We supply driven axes to one large packaging machine builder. They review their suppliers with us every year, and they want a second source for the servo motor on those axes. I need you to design an AC servo motor with a built-in holding brake and a single-turn absolute encoder, 6,000 a year. It has to drop onto their existing mounts and drives without a change on their side. Motors that come back count against us in the next talks, so it must also run cool enough to last, and their fitters must be able to change the encoder without pulling the rotor.

Ratings: 2.2 kW at 5000 rpm, 5.99 N m at standstill, 19.8 N m peak, from a 230 V class three-phase drive giving 16.8 A continuous and 67 A maximum (peak values). A belt pulls 480 N at the middle of the shaft end. The brake runs on 24 V and must hold 10 N m with the power off, because some axes are vertical. Cogging should stay under 2 % of the standstill torque. The drive reads 1024 sine/cosine periods a turn plus RS-485, and wants a winding over-temperature signal.

The mount is IEC FF115: 95 j6 pilot, four 10 mm holes on 115 mm. The shaft end is 19 j6 x 40 with a 6 mm key, 25 long, and an M6 thread in its end. Power and feedback each come in by an M23 plug, and the cables must be able to leave forward, sideways or rearward. Flange and body have to stay within 110 mm square, the height over the connectors within 155 mm from the flange's lower edge, and the depth behind the mounting face within 270 mm whichever way the connectors point. Keep it under 8.5 kg. It hangs on a 305 mm square aluminium plate in 40 °C air, in dry dust, so IP50 will do.

---

**What the ratings ask of a 110 mm square**

The rated point is 2200 W / 524 rad/s = 4.2 N m. The body must clear the flange screws, so I make it 95 mm square with a flute at each corner. That leaves room for a stator of 87 mm outside and 53 mm bore. With a 76 mm stack, 5.99 N m means 5.99 / (2π × 0.0265² × 0.076) = 18 kPa of shear at the bore, and the peak 59 kPa. That is reasonable for strong surface magnets in a closed motor.

A cast-iron body of this shape would weigh about 1.4 kg more than aluminium. That would take the 7.3 kg motor past 8.5 kg, so the housings are aluminium.

**Where the brake goes**

From the front come bearing, rotor, brake, rear bearing and encoder. With the brake behind the rear bearing, its 45 mm would push the encoder that far out on an overhung shaft, and lining dust would share the encoder's room. Between rotor and rear bearing, the bearing wall keeps the two apart. The price is a bearing span of 162.5 mm, and motor leads that must pass the brake.

**Twelve teeth, wound one by one**

Coils spanning a whole pole would stand about 14 mm further out at each end. They would just fit the 270 mm, but wire fed in through narrow slot mouths fills a slot less well than wire wound on an open tooth. I wind each of twelve teeth separately instead, and the coils stand only 6.7 mm past the stack. Each has 18 turns of 1.25 mm wire, four coils to a phase. At the rated point the loss is about 3 × (8.2 A)² × 0.27 Ω = 54 W. I estimate 6.1 N m at 16.8 A and 21 N m at 67 A, still to be tested.

Four pole pairs at 5000 rpm turn the flux at 333 Hz. Eddy loss grows with the square of sheet thickness, so 0.5 mm sheet would double that part against 0.35 mm. The teeth are M270-35A, 217 sheets each. At 15.6 million sheets a year they come off a high-speed press. Dovetails join the teeth into a ring, and a ring-shaped board connects the coils. Three thermal switches, one a phase, lie on the coil ends, and epoxy fills both ends.

**Holding the stator when the aluminium grows**

A one-piece die-cast body would need draft: 1° over 170 mm is 3 mm a side, against a 4 mm wall at the stator. The body is therefore an extrusion, sawn and bored, between two end castings.

The stator is shrunk in 0.095 mm tight. With the housing at 101 °C and the core 10 K hotter, the seat gains 87 × (23 × 81 − 12 × 91) × 10⁻⁶ = 0.067 mm, so 0.028 mm remains at nominal size; the tolerances must still be set to keep some of it. Should the fit ever let go, two 3 mm dowels take the peak torque: 19.8 N m / 43.5 mm = 455 N, or 32 MPa in shear.

Four M5 tie bolts clamp the body. At 3 N m each pulls about 3 kN, and friction at the joint carries 12 kN × 0.15 × 49 mm = 88 N m.

**A rotor that does not cog**

Eight poles against twelve teeth cog every 15°. The rotor has three packs, each turned 5° on, which cancels all but every third harmonic. One sheet with three keyways serves all packs on one straight key. The flux in these sheets is nearly steady, so 0.5 mm DC01 does.

Each magnet pulls outward with 0.0109 kg × 0.0234 m × 524² = 70 N at full speed. Adhesive and a 0.5 mm glass-fibre band hold it, 0.5 mm clear of the bore. An aluminium ring at each end is drilled for balance.

**Shaft and bearings**

The belt pull acts 35.5 mm ahead of the front bearing's centre. That bearing carries 480 × 198 / 162.5 = 585 N, the rear one 105 N. A 6204 rated at 12.7 kN gives (12.7 / 0.585)³ million turns, or 34,000 h at 5000 rpm. The grease will probably set the real life.

The front bearing is fixed both ways. The rear 6203 floats against a 100 N wave spring, since the housing outgrows the shaft by about 0.13 mm when hot. The C45 shaft sees 20 MPa in bending and 15 MPa in torsion at its retaining-ring groove, before the notch effect. Notch factors of 5 and 3 make that √(100² + 3 × 45²) = 127 MPa, against about 200 MPa for C45 in fatigue.

**Holding 10 N m with the power off**

Six springs press with 109 N each on a disc lined on both faces at 30 mm mean radius. With a friction of 0.4 that holds 2 × 0.4 × 655 N × 0.03 m = 15.7 N m. If friction falls to 0.28 it still holds 11.0 N m, and 10.7 N m once wear has opened the gap to 0.35 mm.

Springs 7 % weak would miss 10 N m there, and a load may hang on the brake. The springs are therefore settled under load while hot, and each is then measured: it must press with 102 to 110 N at 22.35 mm, its length at the worn gap. Six of the weakest hold 2 × 0.28 × 612 N × 0.03 m = 10.3 N m.

The air gap is only 0.2 mm, so the three spacers are ground to suit each armature and disc. I estimate a pull of 1030 N with the coil at 140 °C and 21.6 V, against the springs' 655 N. At the worn gap the pull falls to 700 N, against 660 N from six of the strongest springs allowed.

**Reading the angle on a shaft that moves**

A disc fixed straight to the motor shaft would shift about 0.15 mm away from its sensor as the motor warms. The encoder therefore has its own two bearings, a glass disc and a 1:10 taper stub. A flat steel tether stops its body turning but lets it follow the shaft. Slots in the tether align the angle.

**Leads, connectors and seals**

The brake has a flat on one side, where a moulded duct carries the phase and thermal leads. A keyed plug in the duct finds the stator's header over the last 5 mm of closing. A silicone grommet seals the leads in the bearing wall. The earth lead has its own screw on bare metal.

Upright straight receptacles with plugs on would pass 155 mm, so I buy angled M23 ones. Each turns 180° outward; inward it would strike its neighbour, 41 mm away.

The front flange and rear cover are pressure die cast. The rear housing has a thick deck under the connectors, so it is gravity cast in A356. O-rings seal both housing joints and the cover. The front relies on the bearing's own seals, and a seat for a lip seal is left empty.

**Assembly and service**

1. The wound ring drops into the housing at 200 °C and is potted; the flange with its bearing follows.
2. Brake, rear bearing and rear housing are built onto the rotor, with 24 V on the brake so that its disc finds the hub's teeth.
3. The rotor slides in on a guide against the magnets' pull, then the tie bolts are tightened and a retaining ring locks the shaft to its front bearing.
4. Connectors, encoder and cover follow.

To change the encoder, a fitter removes the cover, the cable's plug, the dust plug, two tether screws and the centre screw. An M5 screw then jacks the stub out of its taper. The rotor stays in place. The new encoder is set to the magnets' angle in the tether's slots, with the axis unloaded, the brake released and direct current holding the rotor.

**Check against the brief**

- Torque, power and cogging: to be tested; I expect cogging under 1 %.
- Belt pull of 480 N: met on stress and bearing fatigue; grease life to be tested.
- Brake, 10 N m: not shown yet. The sum gives 10.3 N m at a worn gap with the weakest springs allowed, but rests on an assumed low friction of 0.28. Both this and the hot release have little to spare, so holding torque and hot release are to be tested.
- Mount and shaft end: met on size, with a 95 mm pilot, four 10 mm holes on 115 mm, shaft 19 × 40 mm, key 6 × 25 mm and M6. Both j6 limits must go on the drawings.
- Flange and body: met, 98.3 mm square of 110.
- Height: met, 138.5 mm of 155.
- Depth: met, 222.4 mm to the cover and 240 mm with the connectors turned back, of 270.
- Cable exits: met forward and rearward, and sideways with each cable to its own side.
- Mass: met, 7.3 kg of 8.5.
- Encoder signals: not shown. The board's sensor and circuit aren't in the model yet and must be designed.
- Over-temperature signal: provided, to be tested on the drive.
- Fit to the drives: open. The builder must still give its plugs' pin layout, RS-485 protocol and pole count.
- Encoder change with the rotor in place: met.
- IP50: to be tested.
- Heat: missed at the encoder's plug, otherwise to be tested. I estimate 93 to 101 °C at the housing and 103 to 112 °C in the winding. An NBR ring (100 °C) under the cover would be at its limit, and could pass it by several kelvin if iron loss comes out 30 % higher, so that ring is FKM, like those at the housing joints. The encoder's plug and its header are rated to 85 °C only. Before release they must become a pair rated for 125 °C. That pair has still to be chosen, and the room it takes on the board, in the cap and under the cover worked out. The model doesn't have it yet.

Two weak spots stay in the rear housing. Two connector screw holes end about 0.3 mm from the cover's O-ring seat; that skin carries no load, but a drill can break through it. Before release both must be made shallower than the 6.3 mm now drilled; the screws reach 4.5 mm. Some shrinkage may remain in the deck, so the first castings should be cut open.

design.py (build123d, millimetres) builds the pieces and their assembly, and ends with product, the parts list, where each made piece names the folder of its shop programs. Its other words: bodies: what moves as one, the first standing still; joins: how the copies of a body hold; joints: a tree, each at 0 in the pose drawn; after: joints that move first; holds_by: the pair that keeps a setting, or hand, or load; stops: copies that meet at the end of a range; springs: their two ends; cables: drawn only; order: each copy with the way it comes from, and how far; show: about six seconds of the product at work; stands: false if it is held, hung or bolted down; mounted: what a wall, door or bench holds; in_place: wound, tied or threaded where it sits; carries: the load of its use; yearly: how many are made in a year; spec: the ratings, loads, sizes and flows of such a product; drives: what moves each axis; tools: tool points with their payload. Part 1 of 3:

FILE: design.py
"""AC servo motor: 115 mm bolt circle, 2.2 kW at 5000 rpm, 24 V holding brake, single-turn absolute encoder.

Pieces round the shaft are built with z along it, from the mounting face rearward, and y up.
Connector pieces are built with z up the swivel, from the deck, and the mouth toward -x.
"""
import functools
import math

from build123d import *


# Mounting face: IEC 60072-1 flange FF115
FLANGE = 98.3
BOLT_CIRCLE, BOLT_HOLE = 115, 10
EAR_T, EAR_R, EAR_FROM = 10.2, 6, 31.5
PAD_HALF, WAIST = 16, 46.5
PILOT_D, PILOT_H = 95, 2.7
AXIS_Z = FLANGE / 2
SHAFT_D, SHAFT_OUT = 19, 40  # IEC 60072-1 shaft end 19 j6 x 40
SHAFT_RELIEF = (1.3, 0.2)  # the wheel's run-out at the shoulder: wide, deep
KEY, KEY_SEAT, KEY_L = 6, 3.5, 25  # DIN 6885 key 6 x 6
END_TAP, END_CENTRE = (18, 5, 21), 7.2  # M6 in the shaft end: thread depth, drill, drill depth; its 60 degree centre

# Stator housing
BODY_HALF, JOINT = 47.5, 180
FLUTE, FLUTE_R = 31, 8
VEE_FROM, VEE_TO, VEE_ROOT = 11, 22, (44, 20.5)
BORE, STATOR_SEAT, STATOR_STOP, STOP_L = 87.5, 87, 85.8, 3  # spigots and free way, shrink seat, and the shoulder behind it
SEAT_RELIEF = (1.6, 0.25)  # wide, deep
TIE_OUT, TIE_ASIDE, TIE_HOLE, TIE_LENGTH = 42, 25, 5.5, 180
TIE_BOLTS = [(TIE_OUT, TIE_ASIDE), (-TIE_OUT, TIE_ASIDE), (-TIE_ASIDE, -TIE_OUT), (TIE_ASIDE, -TIE_OUT)]
TIE_BOSS, TIE_RELIEF, TIE_SEAT = 10, 6.4, (9.5, 0.5)  # tapped through, into a gap in the pilot; spot-face under the head

# Castings
DRAFT, CORE_DRAFT, FILLET = 1.5, 3, 1.5
SKIM, STOCK = 0.5, 1.05  # stock on the flange; on the rear housing, whose thick deck takes a gravity die
SPIGOT_D, SPIGOT_L, CAVITY_R = BORE - 0.06, 4.5, 39.5
CORD, GLAND_DEPTH, COVER_GLAND, GLAND_W = 1.5, 1.15, 1.05, 2  # O-rings and their grooves, squeezed 21 %

# Front bearing 6204, seat for a 20 x 35 x 5 lip seal, DIN 472 and DIN 471 rings
FRONT_BEARING, FRONT_AT = (20, 47, 14), 8.5
SEAL_D, SEAL_AT, HUB_D, HUB_END = 35, 1.5, 54, 26.5  # the seal's boss and the ribs lie behind the shaft's shoulder
BORE_RING, BORE_GROOVE = 1.75, (49.5, 1.85)
SHAFT_RING, SHAFT_GROOVE = 1.2, (19, 1.3)
WEB, RIBS, RIB_T, RIB_H, PILOT_WALL = 4, 8, 3, 5, 2
EAR_POCKET_AT, EAR_POCKET, TIE_CORE = (40.5, 31.8), (4, 8), (3.5, 8.5)  # diameters and depths

# Stator: twelve wound teeth of 0.35 mm electrical steel
TEETH, SHEET, SHEETS, STACK_AT = 12, 0.35, 217, 32
STACK = SHEETS * SHEET
STACK_END = STACK_AT + STACK
SHRINK = 0.095  # tight up to 125 C of the housing, with the core 10 K hotter; past that, dovetails, dowels, shoulder and resin hold the stator
STATOR_R, STATOR_BORE_R = (STATOR_SEAT + SHRINK) / 2, 26.5
TOOTH_HALF, SHOE_AT, SHOE_TIP, SLOT_MOUTH, YOKE_AT = 3.6, 28.2, 1, 2, 38.5
DOVETAIL_R, DOVETAIL, DOVETAIL_PLAY = 41.7, (1.2, 1.7, 0.9), 0.02  # neck, head and height; it locks each tooth to the next
STACK_PIN, STACK_PIN_AT = 1.6, 40.2  # the hole that the sheets are stacked by, and that takes the insulator's peg
DOWEL, DOWEL_TIP, DOWELS_AT = (3, 5), 42.2, (STACK_AT + 6, STACK_END - 10)  # two pins in the housing's floor clock the stator and take its torque
DOWEL_PLAY, DOWEL_PRESS = 0.1, 0.02

# Winding
LINER, LINER_PROUD, FLAP_TO = 0.25, 2, 27.8
CROWN, INNER_CHEEK, OUTER_CHEEK = 3, (1.2, 6, 3.4), (1.4, 10, 9.5)  # cheeks: thick, high, half width
WIRE, LAYERS = 1.33, [(9.4, 1.4), (8.7, 2.5), (6.7, 3.65)]  # 18 turns in nested layers of 7, 6 and 5, drawn as steps of width and build
TAILS, TAIL_HOLE = [(29.9, 3), (29.9, -3)], 1.5  # start and finish
RING_AT, RING_T, RING_RADII = STACK_END + OUTER_CHEEK[1], 1.6, (28.1, 41.8)  # the connection board lies on the outer cheeks
TAIL_END = RING_AT + RING_T + 1.2
POT_R, POT_FROM, POT_TO = 27.6, STACK_AT - OUTER_CHEEK[1] - 1, TAIL_END + 1.5
SWITCH, SWITCH_R, SWITCH_ANGLES, SWITCH_LEAD_D = (4.4, 11, 2.8), 34.1, (90, 120, 150), 2  # one on a coil of each phase, next to the star point
SWITCH_AT = STACK_END + CROWN + LAYERS[-1][1]

# Rotor: eight poles, in three packs that are each turned 5 degrees on, a third of the 15 from cog to cog
POLES, ROWS, MAGNET_L, MAGNET_W = 8, 3, 25.4, 16
SKEW, PACK_SHEETS, ROTOR_SHEET = 360 / math.lcm(TEETH, POLES) / ROWS, 51, 0.5
PACK_L = PACK_SHEETS * ROTOR_SHEET
CORE_AT = STACK_AT + (STACK - ROWS * PACK_L) / 2
CORE_END, MAGNET_INSET = CORE_AT + ROWS * PACK_L, (PACK_L - MAGNET_L) / 2
FLAT_AT, MAGNET_R, BAND_T, NIB_H = 21.5, 25.5, 0.5, 1
CORE_BORE, VENT_D, VENT_R = 24, 5, 17.5
CORE_KEY_H, CORE_KEY_SEAT, CORE_KEY_L, CORE_KEY_PLAY = 4, 2.5, 50, 0.1  # DIN 6885-3 low key 6 x 4
KEYWAY_GAPS = (0, 5, 1)  # the gaps between poles that the keyways lie under, so that the empty ones balance each other
KEYWAYS = [(gap + 0.5) * 360 / POLES - (row - 1) * SKEW for row, gap in enumerate(KEYWAY_GAPS)]  # each sheet has all three, and each pack sits on another
BALANCE_D, BALANCE_T, COLLAR_D = 50, 4, 28
BALANCE_BORE = CORE_BORE - 0.03  # shrunk on, 0.07 tight cold and 0.04 at full heat
PRESS, BEARING_PRESS, KEY_PRESS, BOND = 0.04, 0.01, 0.03, 0.02  # tight; play for retaining compound

# Rear housing: sections at the joint and at the cover
REAR_END, LUG_T = 214.5, 3.2
REAR_FRONT = dict(deck=35.2, barrel=44.3, side=47.1, ledge=19.4, ridge=29.5, foot=-30.6, keel=17.5, inset=0.9)
REAR_BACK = dict(deck=34.5, barrel=43.7, side=45.3, ledge=18, ridge=28, foot=-28.6, keel=16, inset=0.1)
SIDE_STEP = -18  # under it the side pad is set in, by a step that runs out toward the cover
WALL_T, ROOM_R, PAD_H, PAD_D = 4.5, 38.7, 6, 8
WALL_AT = JOINT - SPIGOT_L
REAR_BEARING, REAR_AT, WAVE_L = (17, 40, 12), 172, 2  # bearing 6203
REAR_SEAT = REAR_BEARING[1] + 0.02  # G7, for the outer ring to float
BOSS_D, LIP_D, LIP_T = 49, 31, 2.5
LEAD_ANGLE, WINDOW_AT, WINDOW = 60, 33.5, (26, 12)  # the way of the leads through the wall
RING_LEAD = (0.45, 1.2)  # 20 degree lead-in for the cover's O-ring
EARTH_AT, EARTH_H = (32, 24), 4  # radius and angle
M3_TAP, M2_TAP, COVER_HOLE = (5.3, 2.5, 6.3), (5.5, 1.6, 6.5), (2.3, 9)

# Brake: 6 springs of 109 N on two faces at 30 mm hold 15.7 N m with the lining's friction of 0.4, and 11 N m if that falls to 0.28
BRAKE_R, BRAKE_BORE, BRAKE_L, BRAKE_FLAT, PLATE_FLAT = 42.5, 24, 29.5, 34.5, 33.5
BRAKE_END = WALL_AT - PAD_H
BRAKE_AT = BRAKE_END - BRAKE_L
BRAKE_PILOT_D, BRAKE_PILOT_L = REAR_SEAT - 0.04, 1.5  # it stands in the bearing's seat, and leaves the bearing 1 mm to float
COIL_GROOVE, COIL_DEPTH, COIL_GAP, BRAKE_LEAD_HOLE = (22.5, 32.5), 23, 0.4, 2.5
BRAKE_SCREW_R, BRAKE_TAP, SPACER_D, NOTCH, M4_CLEAR, M4_SEAT, M4_SINK = 37, 11, 7, 7.2, 4.3, 7.6, 9
SPRING_R, SPRING_D, SPRING_WIRE, SPRING_COILS, SPRING_FREE, POCKET = 37.5, 7, 1.4, 10, 27.1, 22
SPRING_ANGLES = [spacer + aside for spacer in (0, 120, 240) for aside in (-18, 18)]  # in the outer pole, which has iron to spare
POCKET_D = SPRING_D + 0.3
AIR_GAP = 0.2  # up to 0.25 when new: the spacers are ground to suit armature and lined disc
ARMATURE_T, ARMATURE_BORE, ARMATURE_RECESS, PLATE_T, PLATE_BORE = 5.8, 25, (41, 2), 4.8, 42  # the recess keeps the armature 2 mm off the hub
DISC_D, DISC_T, LINING_BORE, LINING_T = 66, 1.9, 54, 1.5
CARRIER_ROOT, CARRIER_TIP = 29, 31.3  # lugs on the disc's rim key the lining
ARMATURE_AT = BRAKE_AT - AIR_GAP - ARMATURE_T
DISC_AT = ARMATURE_AT - LINING_T - DISC_T
PLATE_AT = DISC_AT - LINING_T - PLATE_T
SPLINE_TEETH, SPLINE_ROOT, SPLINE_TIP, SPLINE_PLAY, SPLINE_LEAD = 12, 16.5, 19, 0.05, 1  # half a degree of backlash
HUB_SEAT, BRAKE_HUB_L, HUB_KEY_L = 22, 16, 14
BRAKE_HUB_AT = ARMATURE_AT - BRAKE_HUB_L

# Leads: places are (out from the axis, across), at the leads' angle
PHASE_D, CONTROL_D, SIGNAL_D = 2.4, 1.4, 0.9
STATOR_PLUG_R, STATOR_PLUG, STATOR_PLUG_WALL, STATOR_PLUG_PLAY = 37.8, (4.2, 22.4), 0.8, 0.3
STATOR_PLUG_AT, STATOR_PLUG_END, STATOR_HEADER_END, STATOR_PLUG_RESERVE = 122.7, 135, 127.5, 0.7
PHASE_PINS, SWITCH_PINS = [(STATOR_PLUG_R, y) for y in (-9, -4, 1)], [(STATOR_PLUG_R, y) for y in (7.7, 9.9)]  # 5.5 between mains and thermal circuit
PHASE_PIN_D, SWITCH_PIN_D, SWITCH_NOTCH = 1.5, 0.8, (36.8, 8.8, 5.4)
PHASE_WAYS, SWITCH_WAYS, BRAKE_WAYS = [(36.9, y) for y in (-6.8, -3.6, -0.4)], [(36.4, y) for y in (6.4, 8.6)], [(30, y) for y in (-4.5, -1)]
DUCT_AT, DUCT_WALL, DUCT_H, DUCT_PARTITION, DUCT_CATCH = 128.5, 1.2, 6, 4.2, (131, 2)
DUCT_SCREWS = [(side * 16.5, BRAKE_END - 3.5) for side in (1, -1)]  # across, along
DUCT_TAP = (5.8, 2.5, 6.8)
GROMMET_GRIP, GROMMET_LIP = 0.2, 1.2

# Encoder: 1:10 taper, bearings 6800, glass disc read from the board
SHAFT_END, TAPER_D, TAPER_L, TAPER = 185, 9.25, 10, 0.1
CENTRE_TAP, CENTRE_SCREW = (20, 3.3, 23), 40
JACK_D, JACK_L, JACK_CLEAR = 5, 7, 5.2  # an M5 screw in place of the centre screw lifts the encoder off its taper
TETHER_R, TETHER_ANGLE, TETHER_AT, TETHER_T, TETHER_FIX_R = 32.5, 150, 191, 0.3, 21
LINK_W, LINK_END, TETHER_PLATE, TETHER_BORE, TETHER_EAR, TETHER_GAP = 1, 18, 17, 16, 2.8, 0.8
TETHER_SLOT = (3.4, 4)  # wide, and the travel that aligns the encoder to the magnets
ENCODER_D, ENCODER_ROOM, ENCODER_SCREW_R = 48, 37, 21.2
ENCODER_BEARING, ENCODER_BEARINGS_AT, ENCODER_LIP = (10, 19, 5), (193, 199.5), 1.2
GLASS_D, GLASS_BORE, GLASS_T, GLASS_AT, TRACK_R = 34, 12, 1, 206, 13  # 1024 lines of 80 um
GLASS_PLAY = 0.1  # the track is centred to 0.002 (32 seconds of arc) under a microscope, on the running spindle, and then bonded
BOARD_AT, BOARD_T, BOARD_HOLE, CAP_R, CAP_H, CAP_WALL = 209.5, 1.6, 9, 24.5, 6.4, 1.5
PLUG_ANGLE, PLUG_PITCH, HEADER, HEADER_AT = 120, 1.25, (13.3, 4.2, 4.2), 19.6
BOARD_DOWEL, BOARD_DOWEL_SUNK, BOARD_DOWEL_PLAY = (2.5, 6), 4.5, 0.05
BAY_AT, BAY_HALF, BAY_WALL = 16.4, 8.5, 1.2  # the cap leaves the plug open to the fingers

# Rear cover
COVER_T = 2
COVER_PILOT_D, COVER_PILOT_L = 82, 6
MOAT_R, DOME_R, DOME_FLAT_R, DOME_TOP = 39.3, 35.5, 23, 222.4
COVER_SCREW_R, COVER_SCREW_ANGLES = 47, (50, 130, 209, 331)

# Receptacles: M23 x 1, angled and rotatable, on a 28 mm flange with four M3 screws
SWIVEL_AT, SWIVEL_ASIDE = 198.5, 20.5
BASE, BASE_HOLES, BASE_EAR, BASE_H = 28, 22.6, 3.5, 9.5
ELBOW_R, ELBOW_AXIS, RIDGE_HALF, RIDGE_TOP, RIDGE_FROM, RIDGE_SCREW = 14, 27.5, 4.5, 41.8, -20, 10.3
HOOD_END, NOSE_D, NOSE_FROM, NOSE_END = -24, 23, -26, -41.5
NOSE_THREAD_L, NOSE_THREAD_DEPTH, NOSE_LANE, NOSE_ENTRY = 12.5, 0.6, 30, (60, 4)  # lane and its entry: degrees wide, and long
RIDGE_MARK = (-3, 6.4, 0.3)  # the ejector's round seat: place, across, deep
WIRE_WAY, WIRE_WAY_DEPTH, NECK_D, SWIVEL_D, SLEEVE = 18, 22, 20, 24, (2.7, 5.3)
HOOD_SCREW_SUNK, HOOD_TAP = 1.5, 10.5
STOP_LUG = (2, 0.8, 1)  # wide, proud, high
INSERT_D, INSERT_FACE, INSERT_END, PIN_TIP, PIN_END = 18.5, -33, -17, -39.5, -14
POWER_INSERT_END = PIN_END + 3  # its chambers reach past the live crimp barrels

# Labels, blank
LABEL_T, LABEL_R, TOP_LABEL, SIDE_LABEL = 0.2, 2, (51, 26), (35, 19)
TOP_LABEL_AT, SIDE_LABEL_AT = (42, -13), 152.5

UP = (Align.CENTER, Align.CENTER, Align.MIN)
DOWN = (Align.CENTER, Align.CENTER, Align.MAX)


def polar(r, angle):
    return r * math.cos(math.radians(angle)), r * math.sin(math.radians(angle))


def level(z):
    return Plane.XY.offset(z)


def mirrored(half):
    """The corners of an outline that is symmetric about y, from those of its right half."""
    return half + [(-x, *rest) for x, *rest in reversed(half) if x]


def along(r, start, end):
    """The corner whose rounding runs along a circle about the origin, from one angle to the other."""
    return *polar(r / math.cos(math.radians(end - start) / 2), (start + end) / 2), r


def outline(corners):
    """A face from corners (x, y) or (x, y, radius)."""
    points = [Vector(c[0], c[1]) for c in corners]
    runs = []
    for k, (corner, here) in enumerate(zip(corners, points)):
        radius = corner[2] if len(corner) > 2 else 0
        back, on = (points[k - 1] - here).normalized(), (points[(k + 1) % len(points)] - here).normalized()
        half = math.radians(back.get_angle(on)) / 2
        reach = radius / math.tan(half)
        crown = here + (back + on).normalized() * radius * (1 / math.sin(half) - 1) if radius else None
        runs.append((here + back * reach, crown, here + on * reach))
    edges = []
    for (start, crown, end), (following, _, _) in zip(runs, runs[1:] + runs[:1]):
        if crown is not None:
            edges.append(Edge.make_three_point_arc(start, crown, end))
        if (following - end).length > 1e-6:
            edges.append(Edge.make_line(end, following))
    face = Face(Wire(edges))
    return face if face.normal_at().Z > 0 else -face


def turned(profile):
    """A profile of corners (r, z) or (r, z, radius), revolved about z."""
    with BuildPart(mode=Mode.PRIVATE) as part:
        revolve(Plane.XZ * outline(profile), Axis.Z)
    return part.part


def ring(inner_d, outer_d, start, end):
    return turned([(inner_d / 2, start), (outer_d / 2, start), (outer_d / 2, end), (inner_d / 2, end)])


def drilled(d, depth, drill_d=None, drill_depth=None, point=140):
    """A blind hole down from z = 0: d to depth, then the drill's own diameter and point."""
    drill_d, drill_depth = drill_d or d, drill_depth or depth
    tip = drill_depth + drill_d / 2 / math.tan(math.radians(point / 2))
    step = [(drill_d / 2, -depth), (drill_d / 2, -drill_depth)] if drill_d < d else []
    return turned([(0, 0), (d / 2, 0), (d / 2, -depth), *step, (0, -tip)])


def lean(depth, angle=1):
    return depth * math.tan(math.radians(angle))


def thread(d, pitch, start, end, male=False):
    return {"male": male, "d": d, "pitch": pitch, "from": list(start), "to": list(end)}


# Housings

def flange_corners():
    """Four ears, a pad behind the pilot between them, and a waist beside each ear."""
    edge = FLANGE / 2
    side = [(edge, -EAR_FROM, 1.5), (WAIST, -EAR_FROM + 2, 2), (WAIST, -PAD_HALF - 2.5, 2), (edge, -PAD_HALF, 2),
            (edge, PAD_HALF, 2), (WAIST, PAD_HALF + 2.5, 2), (WAIST, EAR_FROM - 2, 2), (edge, EAR_FROM, 1.5), (edge, edge, EAR_R)]
    return [(x * c - y * s, x * s + y * c, r) for c, s in ((1, 0), (0, 1), (-1, 0), (0, -1)) for x, y, r in side]


def eight(x, y):
    """A place and its mirror images about both axes and both diagonals."""
    return [(a * u, b * v) for u, v in ((x, y), (y, x)) for a in (1, -1) for b in (1, -1)]


@functools.cache
def flange_casting():
    front, back, spigot_end = -PILOT_H, EAR_T + SKIM, EAR_T + SPIGOT_L + SKIM
    pilot, spigot, hub, floor, step = PILOT_D / 2 + SKIM, SPIGOT_D / 2 + SKIM, HUB_D / 2, back - WEB, FRONT_AT - 3
    seat, seal, rim = FRONT_BEARING[1] / 2 - SKIM, SEAL_D / 2 - SKIM, PILOT_D / 2 - PILOT_WALL
    with BuildPart() as part:
        extrude(level(back) * outline(flange_corners()), -(EAR_T + 2 * SKIM), taper=DRAFT)
        add(turned([(0, front), (pilot, front), (pilot + 0.1, 0), (0, 0)]))
        add(turned([(0, 0), (WAIST - 0.4, 0), (WAIST - 0.4, back), (spigot + 0.1, back, 0.6), (spigot, spigot_end), (CAVITY_R, spigot_end), (CAVITY_R - 0.3, back, FILLET),
                    (hub + 0.6, back, FILLET), (hub, HUB_END), (0, HUB_END)]))
        # Recess inside the pilot, with ribs that tie the hub to the rim
        with BuildPart(mode=Mode.PRIVATE) as recess:
            add(turned([(seal + WEB, front), (seal + WEB + 0.3, step), (hub + 0.6, step, 1), (hub + 0.8, floor), (rim - 0.5, floor), (rim, front)]))
            with BuildSketch(level(floor)):
                with PolarLocations((seal + rim + WEB) / 2, RIBS, 180 / RIBS):
                    Rectangle(rim - seal - 1, RIB_T)
            extrude(amount=-RIB_H, taper=CORE_DRAFT, mode=Mode.SUBTRACT)
            blend = [edge for edge in recess.edges().filter_by(Plane.XY).filter_by(GeomType.CIRCLE) if abs(edge.radius - hub) < 1 and edge.center().Z < floor - 1]
            fillet([edge for edge in recess.edges() if edge.center().Z > floor - RIB_H + 0.3 and edge not in blend], 0.8)
            # Bosses give the tie bolts' threads their wall
            with Locations(*[(x, y, SKIM) for x, y in TIE_BOLTS]):
                Cone(TIE_BOSS / 2 - 0.2, TIE_BOSS / 2 + 0.1, floor, align=UP, mode=Mode.SUBTRACT)
        add(recess.part, mode=Mode.SUBTRACT)
        add(turned([(0, front), (seal + WEB + 1, front), (seal + WEB + 1, SEAL_AT), (0, SEAL_AT)]), mode=Mode.SUBTRACT)
        # Gaps in the pilot let the tap run through
        with BuildSketch(level(SKIM)):
            for x, y in TIE_BOLTS:
                SlotCenterPoint((0.95 * x, 0.95 * y), (x, y), TIE_RELIEF)
        extrude(amount=front - SKIM, taper=-CORE_DRAFT, mode=Mode.SUBTRACT)
        add(turned([(0, front), (seal, front), (seal - 0.4, FRONT_AT + SKIM), (seat - 0.5, FRONT_AT + SKIM, 1), (seat, HUB_END), (0, HUB_END)]), mode=Mode.SUBTRACT)
        # Cored holes keep the ears' walls even
        with Locations(level(-SKIM)), PolarLocations(BOLT_CIRCLE / 2, 4, 45):
            Cone(BOLT_HOLE / 2 - 0.3, BOLT_HOLE / 2 - 0.7, EAR_T + 2 * SKIM, align=UP, mode=Mode.SUBTRACT)
        for z, way, places, (d, depth) in ((-SKIM, 1, eight(*EAR_POCKET_AT), EAR_POCKET), (back, -1, eight(TIE_OUT, TIE_ASIDE), TIE_CORE)):
            with Locations(*[(x, y, z) for x, y in places]):
                add(turned([(0, 0), (d / 2, 0), (d / 2 - lean(depth, CORE_DRAFT), way * depth, 0.8), (0, way * depth)]), mode=Mode.SUBTRACT)
    return part.part


def spigot_gland(root, way):
    """From the shoulder at root along the spigot: its O-ring groove and lead-in, as (r, z)."""
    r, tip = SPIGOT_D / 2, root + way * SPIGOT_L
    return [(r - GLAND_DEPTH, root), (r - GLAND_DEPTH, root + way * GLAND_W), (r, root + way * GLAND_W), (r, tip - way * 0.5), (r - 0.5, tip)]


def make_front_flange():
    seat, far = FRONT_BEARING[1] / 2, FLANGE
    groove = FRONT_AT + FRONT_BEARING[2]
    with BuildPart() as part:
        add(flange_casting())
        # Mounting face, pilot, seal seat, bearing seat and ring groove
        add(turned([(far, 0), (PILOT_D / 2, 0), (PILOT_D / 2, 0.5 - PILOT_H), (PILOT_D / 2 - 0.5, -PILOT_H), (SEAL_D / 2 + 0.5, -PILOT_H), (SEAL_D / 2 + 0.5, SEAL_AT),
                    (SEAL_D / 2, SEAL_AT + 0.5), (SEAL_D / 2, FRONT_AT), (seat, FRONT_AT), (seat, groove), (BORE_GROOVE[0] / 2, groove), (BORE_GROOVE[0] / 2, groove + BORE_GROOVE[1]),
                    (seat, groove + BORE_GROOVE[1]), (seat, HUB_END - 0.5), (seat + 0.5, HUB_END), (0, HUB_END), (0, -2 * PILOT_H), (far, -2 * PILOT_H)]), mode=Mode.SUBTRACT)
        # Joint face and spigot
        add(turned([(far, EAR_T), *spigot_gland(EAR_T, 1), (CAVITY_R - 2, EAR_T + SPIGOT_L), (CAVITY_R - 2, HUB_END), (far, HUB_END)]), mode=Mode.SUBTRACT)
        with PolarLocations(BOLT_CIRCLE / 2, 4, 45):
            Cylinder(BOLT_HOLE / 2, 3 * EAR_T, mode=Mode.SUBTRACT)
        with Locations(*[(x, y, EAR_T) for x, y in TIE_BOLTS]):
            Cylinder(2.5, EAR_T, align=DOWN, mode=Mode.SUBTRACT)
    return part.part


def body_corners():
    """Flat top and bottom, a flute at each corner, two vee grooves in each side."""
    quarter = [(BODY_HALF, VEE_FROM, 4), (*VEE_ROOT, 0.6), (BODY_HALF, VEE_TO, 0.6), (BODY_HALF, FLUTE, 1.2), (FLUTE, FLUTE, FLUTE_R), (FLUTE, BODY_HALF, 2)]
    return mirrored([(x, -y, r) for x, y, r in reversed(quarter)] + quarter)


def bore_profile():
    """(r, z) from the flange end: the stator slides in freely, is gripped by its seat and stops on the shoulder."""
    r, seat, stop = BORE / 2, STATOR_SEAT / 2, STATOR_STOP / 2
    return [(r + 0.4, EAR_T), (r, EAR_T + 0.4), (r, STACK_AT - 1), (seat, STACK_AT), (seat, STACK_END), (stop, STACK_END),
            (stop, STACK_END + STOP_L), (r, STACK_END + STOP_L + 1.5), (r, JOINT - 0.4), (r + 0.4, JOINT)]


def housing_room():
    return turned([(0, EAR_T), *bore_profile(), (0, JOINT)])


def make_stator_housing():
    with BuildPart() as part:
        with BuildSketch(level(EAR_T)):
            add(outline(body_corners()))
            with Locations(*TIE_BOLTS):
                Circle(TIE_HOLE / 2, mode=Mode.SUBTRACT)
        extrude(amount=JOINT - EAR_T)
        add(housing_room(), mode=Mode.SUBTRACT)
        add(ring(STATOR_STOP, STATOR_SEAT + 2 * SEAT_RELIEF[1], STACK_END - SEAT_RELIEF[0], STACK_END), mode=Mode.SUBTRACT)
        with Locations(*[Location((0, -BODY_HALF, z), (-90, 0, 0)) for z in DOWELS_AT]):
            Cylinder((DOWEL[0] - DOWEL_PRESS) / 2, BODY_HALF - DOWEL_TIP, align=UP, mode=Mode.SUBTRACT)
    return part.part


def rear_corners(top, bottom, deck, barrel, side, ledge, ridge, foot, keel, inset):
    """Keel, lower scallop, stepped side pad, cove under the tie bolt, barrel and deck."""
    def follow(start, end):
        return *polar(barrel / math.cos(math.radians(end - start) / 2), (start + end) / 2), 0.55 * barrel

    low, high = math.degrees(math.asin(foot / barrel)) - 1, math.degrees(math.acos(deck / barrel))
    shoulder = -math.degrees(math.acos((keel + 1) / barrel))
    return mirrored([(keel, bottom, 2), (*polar(barrel, shoulder), 1.5), follow(shoulder, low), (*polar(barrel, low), 2), (side - inset, foot, 3),
                     (side - inset, SIDE_STEP - 0.8), (side, SIDE_STEP), (side, ledge - 0.4, 1.5), (polar(barrel, ridge)[0] + 1.2, ledge, 1.2), (*polar(barrel, ridge), 1.5), follow(ridge, high), (*polar(barrel, high), 2), (deck, top, 1.5)])


def window_face(grown=0):
    with BuildSketch(mode=Mode.PRIVATE) as face:
        with Locations((WINDOW_AT, 0)):
            SlotOverall(WINDOW[0] + 2 * grown, WINDOW[1] + 2 * grown, rotation=90)
    return face.sketch


@functools.cache
def rear_casting():
    floor, parting, pads = WALL_AT + WALL_T, JOINT + LUG_T, BRAKE_END - STOCK
    seat, lip, spigot = REAR_BEARING[1] / 2 - STOCK, REAR_AT + REAR_BEARING[2] + WAVE_L, SPIGOT_D / 2 + STOCK
    deck, end = BODY_HALF + STOCK + lean(REAR_END - parting, 1), REAR_END + STOCK
    half, slope = REAR_FRONT["deck"], lean(end - parting, 1)
    lugs = mirrored([(FLUTE, -BODY_HALF, 3), (FLUTE, -FLUTE, FLUTE_R), (BODY_HALF, -FLUTE, 1.2), (BODY_HALF, FLUTE, 1.2), (half, FLUTE, 3), (half, deck, 1.5)])
    with BuildPart() as part:
        extrude(level(parting) * outline(lugs), -(LUG_T + STOCK), taper=DRAFT)
        loft([level(parting) * outline(rear_corners(deck, 0.3 - BODY_HALF, **REAR_FRONT)),
              level(end) * outline(rear_corners(deck - slope, 0.3 + slope - BODY_HALF, **REAR_BACK))], ruled=True)
        add(turned([(0, pads), (BOSS_D / 2 - 0.4, pads), (BOSS_D / 2, WALL_AT, FILLET), (spigot, WALL_AT), (spigot + 0.2, JOINT), (0, JOINT)]))
        # Encoder room, round the bearing boss
        add(turned([(0, lip + LIP_T), (BOSS_D / 2 - 0.4, lip + LIP_T, 1), (BOSS_D / 2, floor, FILLET), (ROOM_R, floor, FILLET), (COVER_PILOT_D / 2 - STOCK, end), (0, end)]), mode=Mode.SUBTRACT)
        add(turned([(0, pads), (seat, pads), (seat - 0.5, lip - STOCK, FILLET), (LIP_D / 2, lip - STOCK), (LIP_D / 2 - 0.2, lip + LIP_T), (0, lip + LIP_T)]), mode=Mode.SUBTRACT)
        # Pads for the brake, posts for the tether, boss for the earth screw
        with Locations(level(pads)), PolarLocations(BRAKE_SCREW_R, 3):
            Cone(PAD_D / 2, PAD_D / 2 + 0.3, WALL_AT - pads, align=UP)
        with Locations(level(floor)), PolarLocations(TETHER_R, 2, TETHER_ANGLE):
            Cone(PAD_D / 2, PAD_D / 2 - 0.5, TETHER_AT + STOCK - floor, align=UP)
        with Locations((*polar(*EARTH_AT), floor)):
            Cone(PAD_D / 2 + 0.3, PAD_D / 2, EARTH_H + STOCK, align=UP)
        extrude(Location((0, 0, WALL_AT), LEAD_ANGLE) * window_face(-STOCK), WALL_T + FILLET, taper=2, mode=Mode.SUBTRACT)
    return part.part


def deck_screws():
    return [(side * SWIVEL_ASIDE + a * BASE_HOLES / 2, SWIVEL_AT + b * BASE_HOLES / 2) for side in (1, -1) for a in (1, -1) for b in (1, -1)]


def cover_seat():
    """(r, z) from the cover face: lead-in, O-ring seat and pilot bore."""
    pilot, (wide, long) = COVER_PILOT_D / 2, RING_LEAD
    gland, floor = pilot + COVER_GLAND, REAR_END - long - GLAND_W
    return [(gland + wide, REAR_END), (gland, REAR_END - long), (gland, floor), (pilot, floor), (pilot, REAR_END - COVER_PILOT_L - 1)]


def make_rear_housing():
    far, seat, lip, pads = FLANGE, REAR_SEAT / 2, REAR_AT + REAR_BEARING[2] + WAVE_L, BRAKE_SCREW_R + PAD_D / 2 + 1
    with BuildPart() as part:
        add(rear_casting())
        # Joint face, spigot, brake pads and bearing seat
        add(turned([(far, JOINT), *spigot_gland(JOINT, -1), (pads, WALL_AT), (pads, BRAKE_END), (seat + 0.3, BRAKE_END), (seat, BRAKE_END + 0.3), (seat, lip),
                    (0, lip), (0, BRAKE_END - 2), (far, BRAKE_END - 2)]), mode=Mode.SUBTRACT)
        add(turned([(far, REAR_END), *cover_seat(), (0, cover_seat()[-1][1]), (0, REAR_END + 2), (far, REAR_END + 2)]), mode=Mode.SUBTRACT)
        extrude(Location((0, 0, WALL_AT), LEAD_ANGLE) * window_face(), REAR_END - WALL_AT, mode=Mode.SUBTRACT)
        with Locations((0, BODY_HALF + 2, SWIVEL_AT)):
            Box(far, 4, far, mode=Mode.SUBTRACT)
        with Locations(*[(x, y, JOINT) for x, y in TIE_BOLTS]):
            Cylinder(TIE_HOLE / 2, LUG_T, align=UP, mode=Mode.SUBTRACT)
            with Locations((0, 0, LUG_T - TIE_SEAT[1])):
                Cylinder(TIE_SEAT[0] / 2, REAR_END - JOINT, align=UP, mode=Mode.SUBTRACT)
        with Locations(level(WALL_AT)), PolarLocations(BRAKE_SCREW_R, 3):
            Cylinder(M4_CLEAR / 2, 3 * WALL_T, mode=Mode.SUBTRACT)
            with Locations((0, 0, WALL_T)):
                Cylinder(M4_SEAT / 2, REAR_END - JOINT, align=UP, mode=Mode.SUBTRACT)
        for (x, y), z in (*[(polar(TETHER_R, TETHER_ANGLE + a), TETHER_AT) for a in (0, 180)], (polar(*EARTH_AT), WALL_AT + WALL_T + EARTH_H)):
            with Locations((x, y, z)):
                Cylinder(PAD_D / 2 + 1, 2 * STOCK, align=UP, mode=Mode.SUBTRACT)
                add(drilled(3, *M3_TAP), mode=Mode.SUBTRACT)
        with Locations(*[(*polar(COVER_SCREW_R, a), REAR_END) for a in COVER_SCREW_ANGLES]):
            add(drilled(*COVER_HOLE), mode=Mode.SUBTRACT)
        with Locations(*[Location((x, BODY_HALF, z), (-90, 0, 0)) for x, z in deck_screws()]):
            add(drilled(3, *M3_TAP), mode=Mode.SUBTRACT)
        with Locations(*[Location((side * SWIVEL_ASIDE, BODY_HALF, SWIVEL_AT), (90, 0, 0)) for side in (1, -1)]):
            Cylinder(WIRE_WAY / 2, WIRE_WAY_DEPTH, align=UP, mode=Mode.SUBTRACT)
    return part.part


def cover_corners():
    deck, barrel, side, ledge, ridge, foot, keel, _ = REAR_BACK.values()
    return mirrored([(keel - 0.5, 0.9 - BODY_HALF, 3), (37, foot - 0.8, 3), (side - 0.2, foot + 0.4, 4), (side - 0.2, ledge - 0.6, 2), (*polar(barrel - 0.1, ridge - 3), 2),
                     (*polar(barrel + 0.3, ridge + 3), 10), (deck - 0.2, 27, 3), (deck - 0.2, BODY_HALF - 0.3, 2)])


def make_rear_cover():
    face, front = REAR_END + COVER_T, REAR_END - COVER_PILOT_L
    pilot, collar = COVER_PILOT_D / 2 - 0.1, COVER_PILOT_D / 2 + COVER_GLAND - 0.15
    with BuildPart() as part:
        with BuildSketch(level(REAR_END)):
            add(outline(cover_corners()))
            Circle(pilot + 0.7, mode=Mode.SUBTRACT)
            with Locations(*[polar(COVER_SCREW_R, a) for a in COVER_SCREW_ANGLES]):
                Circle(1.7, mode=Mode.SUBTRACT)
        extrude(amount=COVER_T)
        # The dome rises out of a moat, whose outer wall is the pilot; a collar pushes the O-ring past its lead-in
        add(turned([(0, DOME_TOP), (DOME_FLAT_R, DOME_TOP, 3), (DOME_R - 1.2, DOME_TOP - 4.2, 8), (DOME_R, front + COVER_T, 1), (MOAT_R - 0.4, front + COVER_T, 1),
                    (MOAT_R, face, 0.8), (collar, face), (collar, REAR_END), (collar - 0.05, REAR_END - RING_LEAD[1]), (pilot, REAR_END - RING_LEAD[1], 0.4),
                    (pilot - 0.15, front, 1.2), (DOME_R - COVER_T + 0.1, front, 1.5),
                    (DOME_R - 1.2 - COVER_T + 0.15, DOME_TOP - 5.6, 6), (DOME_FLAT_R - 0.3, DOME_TOP - COVER_T, 4), (0, DOME_TOP - COVER_T)]))
    return part.part


def make_label(length, width):
    with BuildPart() as part:
        with BuildSketch():
            RectangleRounded(length, width, LABEL_R)
        extrude(amount=LABEL_T)
    return part.part


def make_barcode_label():
    return make_label(*TOP_LABEL)


def make_caution_label():
    return make_label(*SIDE_LABEL)


# Receptacles

MOUTH = Plane((0, 0, ELBOW_AXIS), x_dir=(0, 1, 0), z_dir=(1, 0, 0))


def make_receptacle_base():
    with BuildPart() as part:
        with BuildSketch():
            RectangleRounded(BASE, BASE, 2.4)
        extrude(amount=BASE_H)
        add(turned([(0, 0), (BASE * 0.75, 0), (BASE * 0.75, BASE_EAR), (ELBOW_R + 0.8, BASE_H), (0, BASE_H)]), mode=Mode.INTERSECT)
        with Locations(level(BASE_EAR)), GridLocations(BASE_HOLES, BASE_HOLES, 2, 2):
            Cylinder(2.9, BASE_H, align=UP, mode=Mode.SUBTRACT)
            Cylinder(1.6, 3 * BASE_EAR, mode=Mode.SUBTRACT)
        add(turned([(0, 0), (NECK_D / 2 + 1, 0), (NECK_D / 2 + 1, 1.2), (NECK_D / 2 + 0.05, 1.2), (NECK_D / 2 + 0.05, SLEEVE[0]), (SWIVEL_D / 2, SLEEVE[0]), (SWIVEL_D / 2, BASE_H), (0, BASE_H)]), mode=Mode.SUBTRACT)
        add(ring(23.4, 26.6, 0, 0.8), mode=Mode.SUBTRACT)
        # The elbow's lug runs in this half-round track
        with BuildSketch(level(BASE_H - STOP_LUG[2] - 0.1)):
            Circle(SWIVEL_D / 2 + STOP_LUG[1] + 0.1)
            with Locations((0, STOP_LUG[0] / 2)):
                Rectangle(BASE, BASE, align=(Align.CENTER, Align.MIN), mode=Mode.SUBTRACT)
        extrude(amount=BASE_H, mode=Mode.SUBTRACT)
    return part.part


def mitre(gap):
    """All that lies on the hood's side of the seam."""
    corners = [(-ELBOW_R - 4, -ELBOW_R - 4), (5, 5), (5.2, 7.2), (8.4, 7.2), (ELBOW_R - 1, ELBOW_R - 1.5), (ELBOW_R + 4, ELBOW_R - 1.5), (ELBOW_R + 4, 30), (-50, 30), (-50, -ELBOW_R - 4)]
    with BuildPart(mode=Mode.PRIVATE) as part:
        extrude(Plane.XZ * outline([(x - gap, z + ELBOW_AXIS + gap) for x, z in corners]), BASE, both=True)
    return part.part


@functools.cache
def elbow_shell():
    """Column and barrel, not yet mitred, with the ridge, the flutes and the way for the wires."""
    with BuildPart(mode=Mode.PRIVATE) as column:
        add(turned([(0, BASE_H + 0.1), (ELBOW_R - 0.8, BASE_H + 0.1), (ELBOW_R - 0.8, BASE_H + 3, 10), (ELBOW_R, BASE_H + 9, 10), (ELBOW_R, RIDGE_TOP), (0, RIDGE_TOP)]))
        # Flutes let the driver down to the base screws
        with GridLocations(BASE_HOLES, BASE_HOLES, 2, 2):
            Cylinder(3, RIDGE_TOP, align=UP, mode=Mode.SUBTRACT)
        with Locations(*[polar(ELBOW_R + 5.6, angle) for angle in (-68, 68)]):
            Cylinder(6, RIDGE_TOP, align=UP, mode=Mode.SUBTRACT)
    with BuildPart(mode=Mode.PRIVATE) as barrel:
        add(MOUTH.location * turned([(0, NOSE_FROM), (NOSE_D / 2 - 0.4, NOSE_FROM), (NOSE_D / 2 - 0.4, HOOD_END), (ELBOW_R - 1.6, HOOD_END),
                                     (ELBOW_R - 0.1, RIDGE_FROM), (ELBOW_R - 0.1, ELBOW_R), (0, ELBOW_R)]))
        with Locations(MOUTH.offset(HOOD_END)):
            for angle in (32, 54, 126, 148):
                with PolarLocations(ELBOW_R + 2.3, 1, angle):
                    Cylinder(3, 2 - HOOD_END, align=UP, mode=Mode.SUBTRACT)
        with Locations(*[(-11.5, side * (ELBOW_R + 0.2), ELBOW_AXIS - 3) for side in (1, -1)]):
            Box(7, 2, 12, mode=Mode.SUBTRACT)
        extrude(Plane.XZ * outline([(HOOD_END + 1, ELBOW_AXIS), (ELBOW_R, ELBOW_AXIS), (ELBOW_R, RIDGE_TOP), (RIDGE_FROM, RIDGE_TOP), (HOOD_END + 1, RIDGE_TOP - 3)]), RIDGE_HALF, both=True)
        with Locations((RIDGE_SCREW, 0, RIDGE_TOP)):
            CounterBoreHole(1.35, 2.7, HOOD_SCREW_SUNK, ELBOW_R)
        with Locations((RIDGE_MARK[0], 0, RIDGE_TOP)):
            Cylinder(RIDGE_MARK[1] / 2, RIDGE_MARK[2], align=DOWN, mode=Mode.SUBTRACT)
        with BuildSketch():
            Circle(ELBOW_R - 0.05)
            Rectangle(50, BASE + 2, align=(Align.MAX, Align.CENTER))
        extrude(amount=RIDGE_TOP, mode=Mode.INTERSECT)
    with BuildPart(mode=Mode.PRIVATE) as way:
        Cylinder(WIRE_WAY / 2, ELBOW_AXIS, align=UP)
        with Locations((0, 0, ELBOW_AXIS)):
            Sphere(WIRE_WAY / 2 + 1)
        add(MOUTH.location * ring(0, INSERT_D, NOSE_FROM, 0))
    return column.part, barrel.part, way.part


def make_receptacle_elbow():
    column, _, way = elbow_shell()
    neck, swivel = NECK_D / 2, SWIVEL_D / 2 - 0.05
    with BuildPart() as part:
        add(column)
        add(mitre(0), mode=Mode.SUBTRACT)
        # Neck with its O-ring groove; the end is rolled under the base
        add(turned([(0, 0.3), (neck + 0.8, 0.3), (neck + 0.8, 1.15), (neck, 1.15), (neck, SLEEVE[1]), (swivel, SLEEVE[1]), (swivel, SLEEVE[1] + 0.5), (swivel - 0.75, SLEEVE[1] + 0.5),
                    (swivel - 0.75, SLEEVE[1] + 1.9), (swivel, SLEEVE[1] + 1.9), (swivel, BASE_H + 1), (0, BASE_H + 1)]))
        with Locations((-swivel, 0, BASE_H - STOP_LUG[2])):
            Box(2 * STOP_LUG[1], STOP_LUG[0], STOP_LUG[2] + 0.5, align=UP)
        with Locations((RIDGE_SCREW, 0, RIDGE_TOP)):
            Cylinder(1.25, HOOD_TAP, align=DOWN, mode=Mode.SUBTRACT)
        add(way, mode=Mode.SUBTRACT)
    return part.part


def make_receptacle_hood():
    _, barrel, way = elbow_shell()
    with BuildPart() as part:
        add(barrel)
        add(mitre(0), mode=Mode.INTERSECT)
        add(way, mode=Mode.SUBTRACT)
    return part.part


def make_receptacle_nose():
    r, bore, root, collar = NOSE_D / 2, INSERT_D / 2, NOSE_D / 2 - NOSE_THREAD_DEPTH, NOSE_FROM - 1.5
    with BuildPart() as part:
        add(MOUTH.location * turned([(r - 1.3, NOSE_END), (root - 0.2, NOSE_END), (r, NOSE_END + 1), (r, NOSE_END + NOSE_THREAD_L - 0.5), (root, NOSE_END + NOSE_THREAD_L), (root, collar - 0.4),
                                     (r + 0.6, collar), (r + 0.6, NOSE_FROM), (bore, NOSE_FROM), (bore, INSERT_FACE), (r - 1.3, INSERT_FACE)]))
        # Three lanes, wider at their entry, interrupt the thread for the quarter-turn plug
        for angle in (30, 150, 270):
            for wide, long in ((NOSE_LANE, NOSE_THREAD_L + 0.5), NOSE_ENTRY):
                lane = outline([(root - 0.05, NOSE_END), (r + 1, NOSE_END), (r + 1, NOSE_END + long), (root - 0.05, NOSE_END + long)])
                revolve(MOUTH.location * Rot(0, 0, angle - NOSE_LANE / 2) * (Plane.XZ * lane), Axis(MOUTH.origin, MOUTH.z_dir), wide, mode=Mode.SUBTRACT)
    return part.part


def make_friction_sleeve():
    """Squeezed between neck and base, it keeps the elbow where it is set."""
    with BuildPart() as part:
        add(ring(NECK_D - 0.3, SWIVEL_D, SLEEVE[0], SLEEVE[1] - 0.1))
    return part.part


POWER_PINS = {name: polar(5.4, angle) for name, angle in zip("DABC", (340, 295, 245, 200))}
BRAKE_PINS = {**{name: polar(5.8, angle) for name, angle in zip("EFGH", (30, 70, 110, 150))}, "L": (0, 0.5)}
SIGNAL_PINS = dict(enumerate([polar(6.4, 90 + k * 360 / 11) for k in range(11)] + [polar(3.3, 54 + k * 72) for k in range(5)] + [(0, 0)], 1))
POWER_PIN, SIGNAL_PIN = (2, 3.2), (1, 2)  # pin and crimp barrel


def make_insert(end, *groups):
    with BuildPart() as part:
        add(MOUTH.location * ring(0, INSERT_D, INSERT_FACE, end))
        for places, (pin, barrel) in groups:
            with Locations(MOUTH), Locations(*places.values()):
                add(make_contact(pin, barrel), mode=Mode.SUBTRACT)
                add(ring(0, barrel, PIN_END, 0), mode=Mode.SUBTRACT)
    return part.part


def make_power_insert():
    return make_insert(POWER_INSERT_END, (POWER_PINS, POWER_PIN), (BRAKE_PINS, SIGNAL_PIN))


def make_feedback_insert():
    return make_insert(INSERT_END, (SIGNAL_PINS, SIGNAL_PIN))


def make_contact(pin, barrel):
    return turned([(0, PIN_TIP), (pin / 4, PIN_TIP), (pin / 2, PIN_TIP + pin / 2), (pin / 2, INSERT_FACE + 3), (barrel / 2, INSERT_FACE + 3), (barrel / 2, PIN_END), (0, PIN_END)])


# Stator: a tooth lies along x

def spun(point, angle):
    c, s = polar(1, angle)
    return point[0] * c - point[1] * s, point[0] * s + point[1] * c, *point[2:]


def shoe_tip():
    """The corners of the pole shoe's tip, at the bore and in the slot."""
    angle = 180 / TEETH - math.degrees(SLOT_MOUTH / 2 / STATOR_BORE_R)
    return polar(STATOR_BORE_R, angle), polar(STATOR_BORE_R + SHOE_TIP, angle), angle


def tooth_corners():
    """Yoke with a notch in its back, a dovetail on one end and its groove in the other; stem and pole shoe."""
    half, notch, floor = 180 / TEETH, (DOWEL[0] + DOWEL_PLAY) / 2, DOWEL_TIP - 0.15
    start = math.degrees(math.asin(notch / STATOR_R))
    bore_tip, slot_tip, shoe = shoe_tip()

    def side(way):
        play = DOVETAIL_PLAY if way < 0 else 0
        neck, head, high = DOVETAIL[0] / 2 + play, DOVETAIL[1] / 2 + play, DOVETAIL[2] + play
        joint = [(STATOR_R, 0), *[(DOVETAIL_R + across, up) for across, up in mirrored([(neck, 0), (head, high - 0.2), (head - 0.2, high)])]]
        return [(floor, way * notch), polar(STATOR_R, way * start), along(STATOR_R, way * start, way * half),
                *[spun(p, way * half) for p in joint], polar(YOKE_AT / math.cos(math.radians(half)), way * half),
                (YOKE_AT, way * TOOTH_HALF), (SHOE_AT, way * TOOTH_HALF), (slot_tip[0], way * slot_tip[1]), (bore_tip[0], way * bore_tip[1])]

    return [*side(1), along(STATOR_BORE_R, shoe, -shoe), *side(-1)[::-1]]


def make_stator_lamination():
    with BuildPart() as part:
        with BuildSketch():
            add(outline(tooth_corners()))
            with Locations((STACK_PIN_AT, 0)):
                Circle(STACK_PIN / 2, mode=Mode.SUBTRACT)
        extrude(amount=SHEET)
    return part.part


COIL_TO, COIL_HALF, CROWN_BEND = YOKE_AT - LINER, TOOTH_HALF + LINER, CROWN - LINER_PROUD

@functools.cache
def make_tooth_insulator():
    """Sits on the end of a stack at z = 0, between the liners: a crown for the coil, two cheeks, and a foot with a peg."""
    crown = outline([(-TOOTH_HALF, 0), (TOOTH_HALF, 0), (TOOTH_HALF, CROWN, CROWN_BEND), (-TOOTH_HALF, CROWN, CROWN_BEND)])
    with BuildPart(mode=Mode.PRIVATE) as part:
        extrude(Plane.YZ.offset(POT_R + 0.5) * crown, YOKE_AT - POT_R)
        for x, (thick, high, half) in ((POT_R, INNER_CHEEK), (YOKE_AT, OUTER_CHEEK)):
            extrude(outline([(x, -half), (x + thick, -half), (x + thick, half), (x, half)]), high, taper=0.8)
        with Locations((STACK_PIN_AT, 0)):
            Box(STACK_PIN + 0.8, 2 * TOOTH_HALF - 1, 1.2, align=UP)
            Cone(STACK_PIN / 2 - 0.12, STACK_PIN / 2 - 0.03, 2, align=DOWN)
    return part.part


@functools.cache
def make_slot_liner():
    """Aramid paper on one side of the stem, about its middle. It stands out of the stack at both ends, and its flap is folded over the wound coil to part the phases."""
    _, (tip_x, tip_y), _ = shoe_tip()
    half = math.radians(180 / TEETH)
    slope, thick = math.tan(half), LINER / math.cos(half)
    with BuildPart(mode=Mode.PRIVATE) as part:
        section = outline([(tip_x, tip_y), (SHOE_AT, TOOTH_HALF), (YOKE_AT, TOOTH_HALF), (YOKE_AT, slope * YOKE_AT), (FLAP_TO, slope * FLAP_TO), (FLAP_TO, slope * FLAP_TO - thick),
                           (COIL_TO, slope * COIL_TO - thick), (COIL_TO, COIL_HALF), (SHOE_AT + LINER * 0.6, COIL_HALF), (tip_x + LINER, tip_y + LINER / 2)])
        extrude(section, STACK / 2 + LINER_PROUD, both=True)
    return part.part


@functools.cache
def coil_layers(solid=False):
    length, bend = STACK + 2 * CROWN, CROWN_BEND
    with BuildPart(mode=Mode.PRIVATE) as part:
        for width, build in LAYERS:
            with BuildSketch(Plane.YZ.offset(COIL_TO)):
                with Locations((0, STACK_AT + STACK / 2)):
                    RectangleRounded(2 * (COIL_HALF + build), length + 2 * build, bend + build)
                    if not solid:
                        RectangleRounded(2 * COIL_HALF, length, bend, mode=Mode.SUBTRACT)
            extrude(amount=-width)
        with Locations(*[(*tail, STACK_END + CROWN + 0.5) for tail in TAILS]):
            Cylinder(WIRE / 2, TAIL_END - STACK_END - CROWN - 0.5, align=UP)
    return part.part


def make_stator_coil():
    return coil_layers()


def make_thermal_switch():
    """With its insulating cap."""
    with BuildPart() as part:
        with BuildSketch():
            RectangleRounded(*SWITCH[:2], 1.2)
        extrude(amount=SWITCH[2])
    return part.part


INSULATORS = (Location((0, 0, STACK_END)), Location((0, 0, STACK_AT), (180, 0, 0)))
LINERS = (Location((0, 0, STACK_AT + STACK / 2)), Location((0, 0, STACK_AT + STACK / 2), (180, 0, 0)))
SWITCHES = [Location((*polar(SWITCH_R, angle), SWITCH_AT), angle) for angle in SWITCH_ANGLES]
LEADS = Rot(0, 0, LEAD_ANGLE)


def make_switch_lead():
    """From the header down through the board's notch and along the three switches, which it joins in series. Its two cores are drawn as one sleeve."""
    r, across = SWITCH_R + (SWITCH[0] + SWITCH_LEAD_D) / 2 - 0.2, SWITCH_NOTCH[1]
    z, start = SWITCH_AT + SWITCH[2] / 2, LEAD_ANGLE + math.degrees(math.asin(across / r))
    with BuildPart() as part:
        with BuildSketch(Plane.XZ.rotated((0, 0, start - 3))):
            with Locations((r, z)):
                Circle(SWITCH_LEAD_D / 2)
        revolve(axis=Axis.Z, revolution_arc=SWITCH_ANGLES[-1] - start + 8)
        with Locations((*polar(r, start), z)):
            Cylinder(SWITCH_LEAD_D / 2 - 0.1, RING_AT + RING_T - z, align=UP)
        with Locations(*SWITCHES):
            add(make_thermal_switch(), mode=Mode.SUBTRACT)
    return part.part


def connection_board_face():
    """A ring, notched for the lead of the thermal switches."""
    x, y, wide = SWITCH_NOTCH
    with BuildSketch(mode=Mode.PRIVATE) as face:
        Circle(RING_RADII[1])
        Circle(RING_RADII[0], mode=Mode.SUBTRACT)
        SlotCenterPoint(spun((x + wide, y), LEAD_ANGLE), spun((x, y), LEAD_ANGLE), wide, mode=Mode.SUBTRACT)
    return face.sketch


def make_connection_board():
    with BuildPart() as part:
        with BuildSketch():
            add(connection_board_face())
            with PolarLocations(0, TEETH), Locations(*TAILS):
                Circle(TAIL_HOLE / 2, mode=Mode.SUBTRACT)
            with Locations(*[spun(pin, LEAD_ANGLE) for pin in PHASE_PINS]):
                Circle(PHASE_PIN_D / 2 + 0.1, mode=Mode.SUBTRACT)
        extrude(amount=RING_T)
    return part.part


def stator_plug_face(grown=0):
    """Its two outer corners are cut off, which keys it."""
    thick, half = STATOR_PLUG[0] / 2 + grown, STATOR_PLUG[1] / 2 + grown
    key = 1 + 0.6 * grown
    return outline([(STATOR_PLUG_R + x, y) for x, y in ((-thick, -half), (thick - key, -half), (thick, key - half), (thick, half - key), (thick - key, half), (-thick, half))])


def stator_header_body():
    """The closed body, with the solder tails of its three phase pins."""
    with BuildPart(mode=Mode.PRIVATE) as part:
        extrude(level(RING_AT + RING_T) * stator_plug_face(STATOR_PLUG_PLAY + STATOR_PLUG_WALL), STATOR_HEADER_END - RING_AT - RING_T)
        with Locations(*[(*pin, RING_AT + RING_T) for pin in PHASE_PINS]):
            Cylinder(PHASE_PIN_D / 2, RING_T + 0.8, align=DOWN)
    return part.part


def stator_pins():
    floor = STATOR_PLUG_AT - STATOR_PLUG_RESERVE
    with BuildPart(mode=Mode.PRIVATE) as part:
        for places, d in ((PHASE_PINS, PHASE_PIN_D), (SWITCH_PINS, SWITCH_PIN_D)):
            with Locations(*[(*pin, floor) for pin in places]):
                Cylinder(d / 2, STATOR_HEADER_END - 1 - floor, align=UP)
    return part.part


def make_stator_header():
    mouth = STATOR_HEADER_END - 0.8
    with BuildPart() as part:
        add(stator_header_body())
        extrude(level(mouth) * stator_plug_face(STATOR_PLUG_PLAY), STATOR_PLUG_AT - STATOR_PLUG_RESERVE - mouth, mode=Mode.SUBTRACT)
        extrude(level(mouth) * stator_plug_face(STATOR_PLUG_PLAY), STATOR_HEADER_END - mouth, taper=-30, mode=Mode.SUBTRACT)
        add(stator_pins())
    return part.part


def make_stator_plug():
    """Its tapered nose finds the header as the motor closes; two lugs stand in the walls of the duct."""
    nose = STATOR_PLUG_AT + 1.2
    with BuildPart() as part:
        extrude(level(nose) * stator_plug_face(), STATOR_PLUG_END - nose)
        extrude(level(nose) * stator_plug_face(), STATOR_PLUG_AT - nose, taper=25)
        with Locations((BRAKE_FLAT + DUCT_WALL, 0, DUCT_CATCH[0])):
            Box(STATOR_PLUG[0] - 1.5, STATOR_PLUG[1] + 2 * DUCT_WALL, DUCT_CATCH[1], align=(Align.MIN, Align.CENTER, Align.CENTER))
        add(stator_pins(), mode=Mode.SUBTRACT)
    return part.part


def make_potting(profile, insulator, *others):
    with BuildPart() as part:
        add(turned(profile))
        add(housing_room(), mode=Mode.INTERSECT)
        with PolarLocations(0, TEETH):
            add(insulator * make_tooth_insulator(), mode=Mode.SUBTRACT)
            add(coil_layers(solid=True), mode=Mode.SUBTRACT)
            for place in LINERS:
                add(place * make_slot_liner(), mode=Mode.SUBTRACT)
        for other in others:
            add(other, mode=Mode.SUBTRACT)
    return part.part


def make_front_potting():
    """It widens to clear the flange's hub."""
    return make_potting([(POT_R + 0.7, POT_FROM), (BORE, POT_FROM), (BORE, STACK_AT), (POT_R, STACK_AT), (POT_R, STACK_AT - INNER_CHEEK[1] - 0.5)], INSULATORS[1])


def make_rear_potting():
    """It covers the connection board and all its joints."""
    return make_potting([(POT_R, STACK_END), (BORE, STACK_END), (BORE, POT_TO), (POT_R, POT_TO)], INSULATORS[0], *[place * make_thermal_switch() for place in SWITCHES],
                        make_switch_lead(), extrude(level(RING_AT) * connection_board_face(), RING_T, mode=Mode.PRIVATE), LEADS * stator_header_body())


# Rotor

def shaft_profile():
    """(r, z) from the drive end: extension up to its shoulder in the mounting plane, seal land and front bearing, collar, core, brake hub, rear bearing."""
    out, front, collar, core, hub, neck, rear = (d / 2 for d in (
        SHAFT_D, FRONT_BEARING[0] + BEARING_PRESS, COLLAR_D, CORE_BORE + PRESS, HUB_SEAT + PRESS / 2, HUB_SEAT - 0.5, REAR_BEARING[0] + BEARING_PRESS))
    shoulder, core_at, core_end = FRONT_AT + FRONT_BEARING[2], CORE_AT - BALANCE_T, CORE_END + BALANCE_T + 1
    hub_end = BRAKE_HUB_AT + BRAKE_HUB_L
    return [(out - 0.5, -SHAFT_OUT), (out, 0.5 - SHAFT_OUT), (out, 0), (front, 0), (front, shoulder), (collar - 0.5, shoulder), (collar, shoulder + 0.5),
            (collar, core_at), (core, core_at), (core, core_end), (core - 0.25, core_end + 1), (core - 0.25, BRAKE_HUB_AT), (hub, BRAKE_HUB_AT), (hub, hub_end), (neck, hub_end + 1),
            (neck, REAR_AT), (rear, REAR_AT), (rear, SHAFT_END - 0.5), (rear - 0.5, SHAFT_END)]


SOCKET_L = TAPER_L + 1.5
KEY_SEATS = [  # floor, middle and length; the first is open at the shaft's end
    (SHAFT_D / 2 - KEY_SEAT, KEY_L / 2 - SHAFT_OUT - KEY / 2, KEY_L + KEY),
    (CORE_BORE / 2 - CORE_KEY_SEAT, (CORE_AT + CORE_END) / 2, CORE_KEY_L),
    (HUB_SEAT / 2 - KEY_SEAT, BRAKE_HUB_AT + BRAKE_HUB_L / 2, HUB_KEY_L)]
